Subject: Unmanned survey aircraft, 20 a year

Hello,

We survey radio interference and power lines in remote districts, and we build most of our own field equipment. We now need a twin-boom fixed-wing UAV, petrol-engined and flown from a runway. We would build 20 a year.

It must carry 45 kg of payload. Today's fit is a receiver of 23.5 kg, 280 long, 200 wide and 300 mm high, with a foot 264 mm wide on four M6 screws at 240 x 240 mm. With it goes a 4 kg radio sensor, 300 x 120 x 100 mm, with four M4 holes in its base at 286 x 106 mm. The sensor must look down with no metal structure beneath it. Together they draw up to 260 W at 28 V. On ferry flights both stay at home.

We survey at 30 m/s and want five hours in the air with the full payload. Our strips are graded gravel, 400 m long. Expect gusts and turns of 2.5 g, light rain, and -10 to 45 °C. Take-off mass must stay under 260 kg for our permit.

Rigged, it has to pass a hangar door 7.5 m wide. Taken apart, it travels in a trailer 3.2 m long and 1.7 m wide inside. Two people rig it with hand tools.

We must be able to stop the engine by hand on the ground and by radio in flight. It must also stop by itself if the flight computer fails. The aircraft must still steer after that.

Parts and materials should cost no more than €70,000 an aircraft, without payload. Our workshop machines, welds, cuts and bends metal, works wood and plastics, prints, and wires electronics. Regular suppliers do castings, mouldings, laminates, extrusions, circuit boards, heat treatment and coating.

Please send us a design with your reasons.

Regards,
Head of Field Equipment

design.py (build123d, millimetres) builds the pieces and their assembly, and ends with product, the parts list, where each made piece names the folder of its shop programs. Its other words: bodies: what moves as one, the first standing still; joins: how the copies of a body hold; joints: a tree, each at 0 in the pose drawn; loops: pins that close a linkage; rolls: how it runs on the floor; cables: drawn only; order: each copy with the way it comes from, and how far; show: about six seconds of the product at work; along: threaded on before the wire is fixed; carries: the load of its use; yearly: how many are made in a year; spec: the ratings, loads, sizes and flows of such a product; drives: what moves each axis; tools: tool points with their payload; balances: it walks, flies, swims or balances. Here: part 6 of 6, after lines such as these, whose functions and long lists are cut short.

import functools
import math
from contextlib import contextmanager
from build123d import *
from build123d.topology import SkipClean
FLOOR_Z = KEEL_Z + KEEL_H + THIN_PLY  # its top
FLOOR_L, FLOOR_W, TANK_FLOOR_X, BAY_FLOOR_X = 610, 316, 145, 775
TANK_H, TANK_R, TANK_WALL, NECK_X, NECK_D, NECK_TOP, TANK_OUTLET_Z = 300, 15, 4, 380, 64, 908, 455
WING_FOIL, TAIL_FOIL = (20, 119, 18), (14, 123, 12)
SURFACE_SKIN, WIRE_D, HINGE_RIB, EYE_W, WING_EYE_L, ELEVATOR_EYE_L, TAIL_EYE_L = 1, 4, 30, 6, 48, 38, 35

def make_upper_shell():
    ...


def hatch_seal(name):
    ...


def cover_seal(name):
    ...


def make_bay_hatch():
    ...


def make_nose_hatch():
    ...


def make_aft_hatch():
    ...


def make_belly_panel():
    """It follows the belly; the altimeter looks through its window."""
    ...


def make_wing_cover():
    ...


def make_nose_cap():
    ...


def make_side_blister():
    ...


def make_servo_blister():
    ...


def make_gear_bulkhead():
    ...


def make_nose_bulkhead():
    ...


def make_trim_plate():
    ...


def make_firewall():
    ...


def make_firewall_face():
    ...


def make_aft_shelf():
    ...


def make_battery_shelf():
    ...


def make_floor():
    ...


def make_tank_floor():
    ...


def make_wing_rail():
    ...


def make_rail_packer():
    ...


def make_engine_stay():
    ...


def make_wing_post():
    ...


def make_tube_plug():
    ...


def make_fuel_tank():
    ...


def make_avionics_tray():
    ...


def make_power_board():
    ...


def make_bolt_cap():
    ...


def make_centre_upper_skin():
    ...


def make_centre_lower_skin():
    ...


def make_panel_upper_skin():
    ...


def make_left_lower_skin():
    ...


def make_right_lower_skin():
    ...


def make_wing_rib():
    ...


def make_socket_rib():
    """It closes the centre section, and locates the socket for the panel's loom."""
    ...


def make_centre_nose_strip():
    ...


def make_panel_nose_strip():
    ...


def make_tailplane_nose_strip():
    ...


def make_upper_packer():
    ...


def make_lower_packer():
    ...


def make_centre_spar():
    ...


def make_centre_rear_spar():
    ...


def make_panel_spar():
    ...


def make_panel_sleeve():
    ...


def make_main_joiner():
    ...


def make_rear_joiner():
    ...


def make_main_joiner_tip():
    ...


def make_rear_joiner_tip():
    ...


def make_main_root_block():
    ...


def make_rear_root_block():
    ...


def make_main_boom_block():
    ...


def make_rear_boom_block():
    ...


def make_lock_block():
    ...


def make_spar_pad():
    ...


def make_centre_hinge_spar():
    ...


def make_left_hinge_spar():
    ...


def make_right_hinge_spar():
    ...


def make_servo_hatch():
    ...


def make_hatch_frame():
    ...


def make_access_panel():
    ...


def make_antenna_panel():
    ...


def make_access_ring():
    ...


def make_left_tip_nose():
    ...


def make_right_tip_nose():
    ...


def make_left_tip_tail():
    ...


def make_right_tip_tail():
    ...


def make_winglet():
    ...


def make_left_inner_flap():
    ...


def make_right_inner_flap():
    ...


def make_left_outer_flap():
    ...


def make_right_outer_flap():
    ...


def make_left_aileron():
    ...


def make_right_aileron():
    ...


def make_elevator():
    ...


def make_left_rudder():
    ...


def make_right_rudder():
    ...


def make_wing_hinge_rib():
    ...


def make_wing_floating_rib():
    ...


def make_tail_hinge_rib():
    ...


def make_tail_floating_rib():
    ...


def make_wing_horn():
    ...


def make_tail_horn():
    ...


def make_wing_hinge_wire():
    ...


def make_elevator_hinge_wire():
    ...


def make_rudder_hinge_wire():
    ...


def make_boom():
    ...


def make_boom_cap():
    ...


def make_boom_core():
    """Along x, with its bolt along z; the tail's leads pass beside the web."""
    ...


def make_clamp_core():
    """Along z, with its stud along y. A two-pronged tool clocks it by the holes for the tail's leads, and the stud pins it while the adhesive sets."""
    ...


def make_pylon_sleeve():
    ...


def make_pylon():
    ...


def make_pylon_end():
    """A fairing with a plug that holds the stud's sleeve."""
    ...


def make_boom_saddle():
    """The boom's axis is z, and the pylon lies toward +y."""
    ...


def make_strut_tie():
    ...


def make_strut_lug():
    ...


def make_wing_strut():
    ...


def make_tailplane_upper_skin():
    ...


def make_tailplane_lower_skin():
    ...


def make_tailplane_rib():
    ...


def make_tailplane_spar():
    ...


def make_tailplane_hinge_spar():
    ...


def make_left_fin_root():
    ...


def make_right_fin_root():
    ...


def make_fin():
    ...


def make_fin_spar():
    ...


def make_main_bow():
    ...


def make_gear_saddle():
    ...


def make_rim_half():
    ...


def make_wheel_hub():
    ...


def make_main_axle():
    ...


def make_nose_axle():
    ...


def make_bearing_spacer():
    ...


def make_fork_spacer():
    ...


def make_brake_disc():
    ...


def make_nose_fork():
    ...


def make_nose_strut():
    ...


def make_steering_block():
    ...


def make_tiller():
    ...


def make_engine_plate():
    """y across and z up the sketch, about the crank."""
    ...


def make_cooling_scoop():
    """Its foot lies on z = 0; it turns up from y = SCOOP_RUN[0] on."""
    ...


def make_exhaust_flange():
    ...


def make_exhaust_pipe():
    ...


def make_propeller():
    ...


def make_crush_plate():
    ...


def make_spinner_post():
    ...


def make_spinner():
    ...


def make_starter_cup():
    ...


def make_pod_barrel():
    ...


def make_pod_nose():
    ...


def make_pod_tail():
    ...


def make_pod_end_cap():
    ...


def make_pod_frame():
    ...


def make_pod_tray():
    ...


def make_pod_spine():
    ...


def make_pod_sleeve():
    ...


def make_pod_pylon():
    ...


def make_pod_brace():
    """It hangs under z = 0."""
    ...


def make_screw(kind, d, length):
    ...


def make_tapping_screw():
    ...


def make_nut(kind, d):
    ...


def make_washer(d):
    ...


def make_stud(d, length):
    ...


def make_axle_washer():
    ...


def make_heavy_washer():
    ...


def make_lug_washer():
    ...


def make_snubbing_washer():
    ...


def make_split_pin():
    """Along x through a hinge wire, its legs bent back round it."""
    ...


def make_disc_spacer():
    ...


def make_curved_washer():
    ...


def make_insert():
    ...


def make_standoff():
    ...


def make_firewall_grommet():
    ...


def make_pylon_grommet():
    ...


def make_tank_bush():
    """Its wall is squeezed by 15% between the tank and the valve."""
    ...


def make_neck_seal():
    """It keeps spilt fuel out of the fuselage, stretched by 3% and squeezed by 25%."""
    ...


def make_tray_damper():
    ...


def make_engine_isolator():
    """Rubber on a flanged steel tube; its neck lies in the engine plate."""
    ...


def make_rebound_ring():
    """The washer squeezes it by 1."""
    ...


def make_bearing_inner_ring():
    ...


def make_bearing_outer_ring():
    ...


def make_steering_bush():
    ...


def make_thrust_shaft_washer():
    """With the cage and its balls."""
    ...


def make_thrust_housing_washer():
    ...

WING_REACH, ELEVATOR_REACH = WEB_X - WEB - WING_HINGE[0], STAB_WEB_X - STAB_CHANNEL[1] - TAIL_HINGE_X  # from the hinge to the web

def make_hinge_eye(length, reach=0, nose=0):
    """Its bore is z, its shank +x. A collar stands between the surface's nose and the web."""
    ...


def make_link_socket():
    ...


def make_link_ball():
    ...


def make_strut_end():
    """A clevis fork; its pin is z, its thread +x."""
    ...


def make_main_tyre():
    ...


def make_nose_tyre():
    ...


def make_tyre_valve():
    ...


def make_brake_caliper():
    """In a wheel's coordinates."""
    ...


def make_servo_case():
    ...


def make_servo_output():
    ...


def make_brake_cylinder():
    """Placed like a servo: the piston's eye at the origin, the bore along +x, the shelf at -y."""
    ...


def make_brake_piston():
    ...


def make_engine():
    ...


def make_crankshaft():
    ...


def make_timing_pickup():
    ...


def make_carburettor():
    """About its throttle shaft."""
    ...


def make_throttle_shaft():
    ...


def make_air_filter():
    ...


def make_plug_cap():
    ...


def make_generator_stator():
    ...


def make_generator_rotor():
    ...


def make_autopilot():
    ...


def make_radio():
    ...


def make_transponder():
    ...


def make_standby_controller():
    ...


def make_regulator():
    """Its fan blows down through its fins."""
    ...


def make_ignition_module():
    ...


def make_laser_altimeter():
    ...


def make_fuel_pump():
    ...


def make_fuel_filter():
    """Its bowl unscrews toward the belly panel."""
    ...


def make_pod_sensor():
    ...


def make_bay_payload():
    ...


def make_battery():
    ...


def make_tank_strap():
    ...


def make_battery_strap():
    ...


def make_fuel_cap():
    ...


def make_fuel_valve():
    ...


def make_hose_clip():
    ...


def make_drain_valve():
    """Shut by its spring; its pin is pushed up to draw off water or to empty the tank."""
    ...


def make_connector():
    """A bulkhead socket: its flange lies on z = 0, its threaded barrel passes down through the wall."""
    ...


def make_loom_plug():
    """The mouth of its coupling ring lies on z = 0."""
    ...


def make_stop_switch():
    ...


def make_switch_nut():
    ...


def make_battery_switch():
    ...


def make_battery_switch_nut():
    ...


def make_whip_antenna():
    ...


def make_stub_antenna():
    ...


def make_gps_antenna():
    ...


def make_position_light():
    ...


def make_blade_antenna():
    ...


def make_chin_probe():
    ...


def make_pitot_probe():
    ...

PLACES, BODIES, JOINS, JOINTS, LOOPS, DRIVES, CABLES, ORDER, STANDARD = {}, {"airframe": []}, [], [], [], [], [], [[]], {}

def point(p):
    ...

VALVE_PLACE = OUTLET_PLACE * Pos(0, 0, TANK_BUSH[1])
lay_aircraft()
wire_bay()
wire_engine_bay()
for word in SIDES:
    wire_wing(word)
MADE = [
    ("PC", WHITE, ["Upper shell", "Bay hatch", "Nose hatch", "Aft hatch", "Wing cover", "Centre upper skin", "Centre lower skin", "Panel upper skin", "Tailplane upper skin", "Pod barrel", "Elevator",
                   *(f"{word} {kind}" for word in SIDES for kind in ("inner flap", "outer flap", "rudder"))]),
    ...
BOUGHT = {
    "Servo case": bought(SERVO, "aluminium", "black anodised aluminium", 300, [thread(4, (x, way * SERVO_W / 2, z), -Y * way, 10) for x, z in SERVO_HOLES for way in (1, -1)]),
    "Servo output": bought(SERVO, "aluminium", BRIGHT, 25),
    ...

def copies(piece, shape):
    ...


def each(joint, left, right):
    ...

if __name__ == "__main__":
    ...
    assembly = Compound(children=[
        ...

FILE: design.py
        *copies("Side blister", make_side_blister()),  # Side blister
        *copies("Chin probe", make_chin_probe()),  # Chin probe
        *copies("Blade antenna", make_blade_antenna()),  # Blade antenna
        *copies("Tank floor", make_tank_floor()),  # Tank floor
        *copies("Fuel tank", make_fuel_tank()),  # Fuel tank
        *copies("Tank strap", make_tank_strap()),  # Tank strap
        *copies("Tank bush", make_tank_bush()),  # Tank bush
        *copies("Fuel valve", make_fuel_valve()),  # Fuel valve
        *copies("Hose clip", make_hose_clip()),  # Hose clip
        *copies("Drain valve", make_drain_valve()),  # Drain valve
        *copies("Floor", make_floor()),  # Floor
        *copies("Stop switch", make_stop_switch()),  # Stop switch
        *copies("Switch nut", make_switch_nut()),  # Switch nut
        *copies("Battery switch", make_battery_switch()),  # Battery switch
        *copies("Battery switch nut", make_battery_switch_nut()),  # Battery switch nut
        *copies("Wing post", make_wing_post()),  # Wing post
        *copies("Tube plug", make_tube_plug()),  # Tube plug
        *copies("Wing rail", make_wing_rail()),  # Wing rail
        *copies("Rail packer", make_rail_packer()),  # Rail packer
        *copies("Battery shelf", make_battery_shelf()),  # Battery shelf
        *copies("Gear bulkhead", make_gear_bulkhead()),  # Gear bulkhead
        *copies("Nose bulkhead", make_nose_bulkhead()),  # Nose bulkhead
        *copies("Trim plate", make_trim_plate()),  # Trim plate
        *copies("Steering block", make_steering_block()),  # Steering block
        *copies("Steering bush", make_steering_bush()),  # Steering bush
        *copies("Servo case", make_servo_case()),  # Servo case
        *copies("Servo output", make_servo_output()),  # Servo output
        *copies("Battery", make_battery()),  # Battery
        *copies("Battery strap", make_battery_strap()),  # Battery strap
        *copies("Aft shelf", make_aft_shelf()),  # Aft shelf
        *copies("Brake cylinder", make_brake_cylinder()),  # Brake cylinder
        *copies("Brake piston", make_brake_piston()),  # Brake piston
        *copies("Link socket", make_link_socket()),  # Link socket
        *copies("Link ball", make_link_ball()),  # Link ball
        *copies("Regulator", make_regulator()),  # Regulator
        *copies("Ignition module", make_ignition_module()),  # Ignition module
        *copies("Fuel filter", make_fuel_filter()),  # Fuel filter
        *copies("Fuel pump", make_fuel_pump()),  # Fuel pump
        *copies("Laser altimeter", make_laser_altimeter()),  # Laser altimeter
        *copies("Engine stay", make_engine_stay()),  # Engine stay
        *copies("Firewall", make_firewall()),  # Firewall
        *copies("Firewall face", make_firewall_face()),  # Firewall face
        *copies("Firewall grommet", make_firewall_grommet()),  # Firewall grommet
        *copies("Engine isolator", make_engine_isolator()),  # Engine isolator
        *copies("Rebound ring", make_rebound_ring()),  # Rebound ring
        *copies("Snubbing washer", make_snubbing_washer()),  # Snubbing washer
        *copies("Nose fork", make_nose_fork()),  # Nose fork
        *copies("Nose strut", make_nose_strut()),  # Nose strut
        *copies("Thrust shaft washer", make_thrust_shaft_washer()),  # Thrust shaft washer
        *copies("Thrust housing washer", make_thrust_housing_washer()),  # Thrust housing washer
        *copies("Tiller", make_tiller()),  # Tiller
        *copies("Wheel hub", make_wheel_hub()),  # Wheel hub
        *copies("Bearing outer ring", make_bearing_outer_ring()),  # Bearing outer ring
        *copies("Bearing inner ring", make_bearing_inner_ring()),  # Bearing inner ring
        *copies("Bearing spacer", make_bearing_spacer()),  # Bearing spacer
        *copies("Rim half", make_rim_half()),  # Rim half
        *copies("Nose tyre", make_nose_tyre()),  # Nose tyre
        *copies("Tyre valve", make_tyre_valve()),  # Tyre valve
        *copies("Nose axle", make_nose_axle()),  # Nose axle
        *copies("Fork spacer", make_fork_spacer()),  # Fork spacer
        *copies("Tray damper", make_tray_damper()),  # Tray damper
        *copies("Avionics tray", make_avionics_tray()),  # Avionics tray
        *copies("Autopilot", make_autopilot()),  # Autopilot
        *copies("Radio", make_radio()),  # Radio
        *copies("Transponder", make_transponder()),  # Transponder
        *copies("Standby controller", make_standby_controller()),  # Standby controller
        *copies("Standoff", make_standoff()),  # Standoff
        *copies("Power board", make_power_board()),  # Power board
        *copies("Bay payload", make_bay_payload()),  # Bay payload
        *copies("Upper shell", make_upper_shell()),  # Upper shell
        *copies("Bay hatch seal", hatch_seal("bay")),  # Bay hatch seal
        *copies("Nose hatch seal", hatch_seal("nose")),  # Nose hatch seal
        *copies("Aft hatch seal", hatch_seal("aft")),  # Aft hatch seal
        *copies("Rear cover seal", cover_seal("rear")),  # Rear cover seal
        *copies("Front cover seal", cover_seal("front")),  # Front cover seal
        *copies("Nose cap", make_nose_cap()),  # Nose cap
        *copies("Neck seal", make_neck_seal()),  # Neck seal
        *copies("Fuel cap", make_fuel_cap()),  # Fuel cap
        *copies("Strut tie", make_strut_tie()),  # Strut tie
        *copies("Main bow", make_main_bow()),  # Main bow
        *copies("Gear saddle", make_gear_saddle()),  # Gear saddle
        *copies("Main axle", make_main_axle()),  # Main axle
        *copies("Heavy washer", make_heavy_washer()),  # Heavy washer
        *copies("Main tyre", make_main_tyre()),  # Main tyre
        *copies("Disc spacer", make_disc_spacer()),  # Disc spacer
        *copies("Brake disc", make_brake_disc()),  # Brake disc
        *copies("Axle washer", make_axle_washer()),  # Axle washer
        *copies("Brake caliper", make_brake_caliper()),  # Brake caliper
        *copies("Centre spar", make_centre_spar()),  # Centre spar
        *copies("Centre rear spar", make_centre_rear_spar()),  # Centre rear spar
        *copies("Main root block", make_main_root_block()),  # Main root block
        *copies("Main boom block", make_main_boom_block()),  # Main boom block
        *copies("Rear root block", make_rear_root_block()),  # Rear root block
        *copies("Rear boom block", make_rear_boom_block()),  # Rear boom block
        *copies("Wing rib", make_wing_rib()),  # Wing rib
        *copies("Socket rib", make_socket_rib()),  # Socket rib
        *copies("Connector", make_connector()),  # Connector
        *copies("Loom plug", make_loom_plug()),  # Loom plug
        *copies("Spar pad", make_spar_pad()),  # Spar pad
        *copies("Centre hinge spar", make_centre_hinge_spar()),  # Centre hinge spar
        *copies("Centre nose strip", make_centre_nose_strip()),  # Centre nose strip
        *copies("Upper packer", make_upper_packer()),  # Upper packer
        *copies("Lower packer", make_lower_packer()),  # Lower packer
        *copies("Wing hinge eye", make_hinge_eye(WING_EYE_L, WING_REACH, WING_FOIL[0])),  # Wing hinge eye
        *copies("Centre lower skin", make_centre_lower_skin()),  # Centre lower skin
        *copies("Hatch frame", make_hatch_frame()),  # Hatch frame
        *copies("Centre upper skin", make_centre_upper_skin()),  # Centre upper skin
        *copies("Bolt cap", make_bolt_cap()),  # Bolt cap
        *copies("Left inner flap", make_left_inner_flap()),  # Left inner flap
        *copies("Wing hinge rib", make_wing_hinge_rib()),  # Wing hinge rib
        *copies("Wing floating rib", make_wing_floating_rib()),  # Wing floating rib
        *copies("Wing horn", make_wing_horn()),  # Wing horn
        *copies("Wing hinge wire", make_wing_hinge_wire()),  # Wing hinge wire
        *copies("Split pin", make_split_pin()),  # Split pin
        *copies("Servo hatch", make_servo_hatch()),  # Servo hatch
        *copies("Servo blister", make_servo_blister()),  # Servo blister
        *copies("Right inner flap", make_right_inner_flap()),  # Right inner flap
        *copies("Strut lug", make_strut_lug()),  # Strut lug
        *copies("Lug washer", make_lug_washer()),  # Lug washer
        *copies("Wing strut", make_wing_strut()),  # Wing strut
        *copies("Strut end", make_strut_end()),  # Strut end
        *copies("Pylon", make_pylon()),  # Pylon
        *copies("Pylon grommet", make_pylon_grommet()),  # Pylon grommet
        *copies("Pylon end", make_pylon_end()),  # Pylon end
        *copies("Pylon sleeve", make_pylon_sleeve()),  # Pylon sleeve
        *copies("Tapping screw", make_tapping_screw()),  # Tapping screw
        *copies("Boom saddle", make_boom_saddle()),  # Boom saddle
        *copies("Tailplane spar", make_tailplane_spar()),  # Tailplane spar
        *copies("Tailplane rib", make_tailplane_rib()),  # Tailplane rib
        *copies("Tailplane hinge spar", make_tailplane_hinge_spar()),  # Tailplane hinge spar
        *copies("Tailplane nose strip", make_tailplane_nose_strip()),  # Tailplane nose strip
        *copies("Elevator hinge eye", make_hinge_eye(ELEVATOR_EYE_L, ELEVATOR_REACH, TAIL_FOIL[0])),  # Elevator hinge eye
        *copies("Tail hinge eye", make_hinge_eye(TAIL_EYE_L)),  # Tail hinge eye
        *copies("Tailplane lower skin", make_tailplane_lower_skin()),  # Tailplane lower skin
        *copies("Tailplane upper skin", make_tailplane_upper_skin()),  # Tailplane upper skin
        *copies("Elevator", make_elevator()),  # Elevator
        *copies("Tail hinge rib", make_tail_hinge_rib()),  # Tail hinge rib
        *copies("Tail floating rib", make_tail_floating_rib()),  # Tail floating rib
        *copies("Tail horn", make_tail_horn()),  # Tail horn
        *copies("Elevator hinge wire", make_elevator_hinge_wire()),  # Elevator hinge wire
        *copies("Boom", make_boom()),  # Boom
        *copies("Boom core", make_boom_core()),  # Boom core
        *copies("Clamp core", make_clamp_core()),  # Clamp core
        *copies("Boom cap", make_boom_cap()),  # Boom cap
        *copies("Left fin root", make_left_fin_root()),  # Left fin root
        *copies("Fin spar", make_fin_spar()),  # Fin spar
        *copies("Fin", make_fin()),  # Fin
        *copies("Insert", make_insert()),  # Insert
        *copies("Left rudder", make_left_rudder()),  # Left rudder
        *copies("Rudder hinge wire", make_rudder_hinge_wire()),  # Rudder hinge wire
        *copies("Right fin root", make_right_fin_root()),  # Right fin root
        *copies("Right rudder", make_right_rudder()),  # Right rudder
        *copies("Curved washer", make_curved_washer()),  # Curved washer
        *copies("Panel spar", make_panel_spar()),  # Panel spar
        *copies("Panel sleeve", make_panel_sleeve()),  # Panel sleeve
        *copies("Main joiner", make_main_joiner()),  # Main joiner
        *copies("Rear joiner", make_rear_joiner()),  # Rear joiner
        *copies("Main joiner tip", make_main_joiner_tip()),  # Main joiner tip
        *copies("Rear joiner tip", make_rear_joiner_tip()),  # Rear joiner tip
        *copies("Panel nose strip", make_panel_nose_strip()),  # Panel nose strip
        *copies("Lock block", make_lock_block()),  # Lock block
        *copies("Left hinge spar", make_left_hinge_spar()),  # Left hinge spar
        *copies("Left lower skin", make_left_lower_skin()),  # Left lower skin
        *copies("Access ring", make_access_ring()),  # Access ring
        *copies("Left position light", make_position_light()),  # Left position light
        *copies("Panel upper skin", make_panel_upper_skin()),  # Panel upper skin
        *copies("Access panel", make_access_panel()),  # Access panel
        *copies("Antenna panel", make_antenna_panel()),  # Antenna panel
        *copies("Stub antenna", make_stub_antenna()),  # Stub antenna
        *copies("Left aileron", make_left_aileron()),  # Left aileron
        *copies("Left outer flap", make_left_outer_flap()),  # Left outer flap
        *copies("Left tip tail", make_left_tip_tail()),  # Left tip tail
        *copies("Left tip nose", make_left_tip_nose()),  # Left tip nose
        *copies("Winglet", make_winglet()),  # Winglet
        *copies("Right hinge spar", make_right_hinge_spar()),  # Right hinge spar
        *copies("Right lower skin", make_right_lower_skin()),  # Right lower skin
        *copies("Right position light", make_position_light()),  # Right position light
        *copies("Whip antenna", make_whip_antenna()),  # Whip antenna
        *copies("Right aileron", make_right_aileron()),  # Right aileron
        *copies("Right outer flap", make_right_outer_flap()),  # Right outer flap
        *copies("Right tip tail", make_right_tip_tail()),  # Right tip tail
        *copies("Right tip nose", make_right_tip_nose()),  # Right tip nose
        *copies("Pitot probe", make_pitot_probe()),  # Pitot probe
        *copies("Engine", make_engine()),  # Engine
        *copies("Crankshaft", make_crankshaft()),  # Crankshaft
        *copies("Timing pickup", make_timing_pickup()),  # Timing pickup
        *copies("Engine plate", make_engine_plate()),  # Engine plate
        *copies("Generator stator", make_generator_stator()),  # Generator stator
        *copies("Generator rotor", make_generator_rotor()),  # Generator rotor
        *copies("Carburettor", make_carburettor()),  # Carburettor
        *copies("Throttle shaft", make_throttle_shaft()),  # Throttle shaft
        *copies("Air filter", make_air_filter()),  # Air filter
        *copies("Plug cap", make_plug_cap()),  # Plug cap
        *copies("Exhaust flange", make_exhaust_flange()),  # Exhaust flange
        *copies("Exhaust pipe", make_exhaust_pipe()),  # Exhaust pipe
        *copies("Cooling scoop", make_cooling_scoop()),  # Cooling scoop
        *copies("Propeller", make_propeller()),  # Propeller
        *copies("Crush plate", make_crush_plate()),  # Crush plate
        *copies("Spinner post", make_spinner_post()),  # Spinner post
        *copies("Spinner", make_spinner()),  # Spinner
        *copies("Starter cup", make_starter_cup()),  # Starter cup
        *copies("Pod barrel", make_pod_barrel()),  # Pod barrel
        *copies("Pod tray", make_pod_tray()),  # Pod tray
        *copies("Pod sensor", make_pod_sensor()),  # Pod sensor
        *copies("Pod frame", make_pod_frame()),  # Pod frame
        *copies("Pod spine", make_pod_spine()),  # Pod spine
        *copies("Pod nose", make_pod_nose()),  # Pod nose
        *copies("Pod tail", make_pod_tail()),  # Pod tail
        *copies("Pod end cap", make_pod_end_cap()),  # Pod end cap
        *copies("Pod sleeve", make_pod_sleeve()),  # Pod sleeve
        *copies("Pod pylon", make_pod_pylon()),  # Pod pylon
        *copies("Pod brace", make_pod_brace()),  # Pod brace
        *copies("Bay hatch", make_bay_hatch()),  # Bay hatch
        *copies("Nose hatch", make_nose_hatch()),  # Nose hatch
        *copies("Aft hatch", make_aft_hatch()),  # Aft hatch
        *copies("Belly panel", make_belly_panel()),  # Belly panel
        *copies("Wing cover", make_wing_cover()),  # Wing cover
        *copies("GPS antenna", make_gps_antenna()),  # GPS antenna
        *copies("Button screw M4x8", make_screw("Button screw", 4, 8)),  # Button screw M4x8
        *copies("Button screw M4x10", make_screw("Button screw", 4, 10)),  # Button screw M4x10
        *copies("Button screw M4x12", make_screw("Button screw", 4, 12)),  # Button screw M4x12
        *copies("Button screw M4x16", make_screw("Button screw", 4, 16)),  # Button screw M4x16
        *copies("Button screw M4x20", make_screw("Button screw", 4, 20)),  # Button screw M4x20
        *copies("Button screw M8x16", make_screw("Button screw", 8, 16)),  # Button screw M8x16
        *copies("Button screw M8x20", make_screw("Button screw", 8, 20)),  # Button screw M8x20
        *copies("Cap screw M3x6", make_screw("Cap screw", 3, 6)),  # Cap screw M3x6
        *copies("Cap screw M4x8", make_screw("Cap screw", 4, 8)),  # Cap screw M4x8
        *copies("Cap screw M4x10", make_screw("Cap screw", 4, 10)),  # Cap screw M4x10
        *copies("Cap screw M4x14", make_screw("Cap screw", 4, 14)),  # Cap screw M4x14
        *copies("Cap screw M4x20", make_screw("Cap screw", 4, 20)),  # Cap screw M4x20
        *copies("Cap screw M4x50", make_screw("Cap screw", 4, 50)),  # Cap screw M4x50
        *copies("Cap screw M5x12", make_screw("Cap screw", 5, 12)),  # Cap screw M5x12
        *copies("Cap screw M5x16", make_screw("Cap screw", 5, 16)),  # Cap screw M5x16
        *copies("Cap screw M5x20", make_screw("Cap screw", 5, 20)),  # Cap screw M5x20
        *copies("Cap screw M6x16", make_screw("Cap screw", 6, 16)),  # Cap screw M6x16
        *copies("Cap screw M6x25", make_screw("Cap screw", 6, 25)),  # Cap screw M6x25
        *copies("Cap screw M6x30", make_screw("Cap screw", 6, 30)),  # Cap screw M6x30
        *copies("Cap screw M6x35", make_screw("Cap screw", 6, 35)),  # Cap screw M6x35
        *copies("Cap screw M6x60", make_screw("Cap screw", 6, 60)),  # Cap screw M6x60
        *copies("Cap screw M6x100", make_screw("Cap screw", 6, 100)),  # Cap screw M6x100
        *copies("Cap screw M8x20", make_screw("Cap screw", 8, 20)),  # Cap screw M8x20
        *copies("Cap screw M8x25", make_screw("Cap screw", 8, 25)),  # Cap screw M8x25
        *copies("Cap screw M8x30", make_screw("Cap screw", 8, 30)),  # Cap screw M8x30
        *copies("Cap screw M8x50", make_screw("Cap screw", 8, 50)),  # Cap screw M8x50
        *copies("Cap screw M8x65", make_screw("Cap screw", 8, 65)),  # Cap screw M8x65
        *copies("Cap screw M8x80", make_screw("Cap screw", 8, 80)),  # Cap screw M8x80
        *copies("Cap screw M8x90", make_screw("Cap screw", 8, 90)),  # Cap screw M8x90
        *copies("Cap screw M8x120", make_screw("Cap screw", 8, 120)),  # Cap screw M8x120
        *copies("Cap screw M12x35", make_screw("Cap screw", 12, 35)),  # Cap screw M12x35
        *copies("Countersunk screw M6x90", make_screw("Countersunk screw", 6, 90)),  # Countersunk screw M6x90
        *copies("Lock nut M5", make_nut("Lock nut", 5)),  # Lock nut M5
        *copies("Lock nut M6", make_nut("Lock nut", 6)),  # Lock nut M6
        *copies("Lock nut M8", make_nut("Lock nut", 8)),  # Lock nut M8
        *copies("Full lock nut M8", make_nut("Full lock nut", 8)),  # Full lock nut M8
        *copies("Stud M5x60", make_stud(5, 60)),  # Stud M5x60
        *copies("Stud M5x100", make_stud(5, 100)),  # Stud M5x100
        *copies("Stud M5x135", make_stud(5, 135)),  # Stud M5x135
        *copies("Stud M8x30", make_stud(8, 30)),  # Stud M8x30
        *copies("Stud M8x200", make_stud(8, 200)),  # Stud M8x200
        *copies("Thin nut M5", make_nut("Thin nut", 5)),  # Thin nut M5
        *copies("Thin nut M8", make_nut("Thin nut", 8)),  # Thin nut M8
        *copies("Washer M4", make_washer(4)),  # Washer M4
        *copies("Washer M6", make_washer(6)),  # Washer M6
        *copies("Washer M8", make_washer(8)),  # Washer M8
    ])

product = {
    "name": "Twin-boom fixed-wing UAV",
    "yearly": 20,
    "pieces": {**{name: {"folder": name.lower().replace(" ", "_"), "material": material, "finish": finish} for material, finish, names in MADE for name in names},
               **{name: {"bought": standard} for name, standard in STANDARD.items()}, **BOUGHT},
    "bodies": BODIES,
    "joins": JOINS,
    "joints": JOINTS,
    "loops": LOOPS,
    "drives": DRIVES,
    "balances": True,
    "tools": [{"on": "Floor-1", "at": point((BAY_FLOOR_X, 0, FLOOR_Z)), "payload_kg": 45}],  # 27.5 kg of it are drawn; the trim plates make up for a lighter load
    "rolls": {"along": [1, 0, 0], "wheels": [["left wheel", "Main tyre-1"], ["right wheel", "Main tyre-2"], ["nose wheel", "Nose tyre-1"]]},
    # Rail: generator -> regulator -> 28 V bus of the power board, 36 A. Two batteries, 25.6 V 15 Ah, float on it, each behind a pole of the
    # battery switch and a 20 A fuse. The ground socket joins it through a 20 A fuse and a relay that its plug's pilot pin closes.
    # Each servo has its driver and encoder inside, takes 1.5 A at most, and has a 3 A fuse, a feed and a pulse line from the autopilot of its own.
    # The autopilot's watchdog must hold the board's changeover; when it lets go, all pulse lines come from the standby controller, which hears the radio too.
    # Each light, the pitot sensor and the altimeter have 0.5 A fuses; each sensor has a serial line of its own. No bus is shared.
    # Left wing loom: two flap servos, aileron, left rudder, elevator, red light; by root plug, rib duct, panel plug or tail plug, and boom.
    # Right wing loom: two flap servos, aileron, right rudder, green light, pitot sensor; the same way on the right.
    # Aft loom: throttle, brake and the altimeter. The steering servo has its own lead. Autopilot, standby controller, radio and transponder, 2 A each.
    # Bay payload, 10 A, and pod sensor, 3 A, by the belly's plug: both behind a relay that the autopilot drops on the batteries and for charging.
    # Antennas and the chin probe go straight to their units, the wing antennas by the looms' plugs. The regulator feeds its own fan.
    # Engine, 3 A: ignition module, fuel pump and fuel valve, behind the outside stop switch and a relay that the autopilot's watchdog must hold in,
    # and that the radio can drop. Each of the three stops the engine and shuts off the fuel; the servos stay powered for the glide.
    # The timing pickup goes to the ignition module, which gives the autopilot the speed. The wheel brakes are hydraulic, from the one master cylinder.
    "cables": CABLES,
    "order": ORDER[0],
    "show": [{"move": {"propeller": 720, "throttle": -30, "brake": 10, **each("aileron", 20, -20), "elevator": -25, **each("rudder", 25, -25), "steering": -30}, "seconds": 1.5},
             {"move": {"propeller": 1440, **each("aileron", -20, 20), "elevator": 25, **each("rudder", -25, 25), "steering": 30, **each("inner flap", 15, 15), **each("outer flap", 15, 15)}, "seconds": 1.5},
             {"move": {"propeller": 2160, "throttle": 37, "brake": 0, **each("aileron", 0, 0), "elevator": 0, **each("rudder", 0, 0), "steering": 0,
                       **each("inner flap", 0, 0), **each("outer flap", 0, 0)}, "seconds": 1},
             {"move": {"propeller": 5040, "roll": 2000, "elevator": -15, **each("inner flap", -15, -15), **each("outer flap", -15, -15)}, "seconds": 2.5, "steady": True}],
    "carries": [{"on": ["Tank floor-1"], "newtons": 370}, {"on": ["Floor-1"], "newtons": 175}],  # a full tank, and the rest of the payload
    "spec": {"grams": 172500, "volts": 28,  # an estimate: 145 kg empty, and the 27.5 kg of payload that is drawn
             "flows": [{"of": "petrol", "bar": 0.03, "in": point((NECK_X, 0, NECK_TOP - 30)), "out": point((VALVE_PLACE * Pos(0, 0, 34)).position), "bore": 5}]},
}
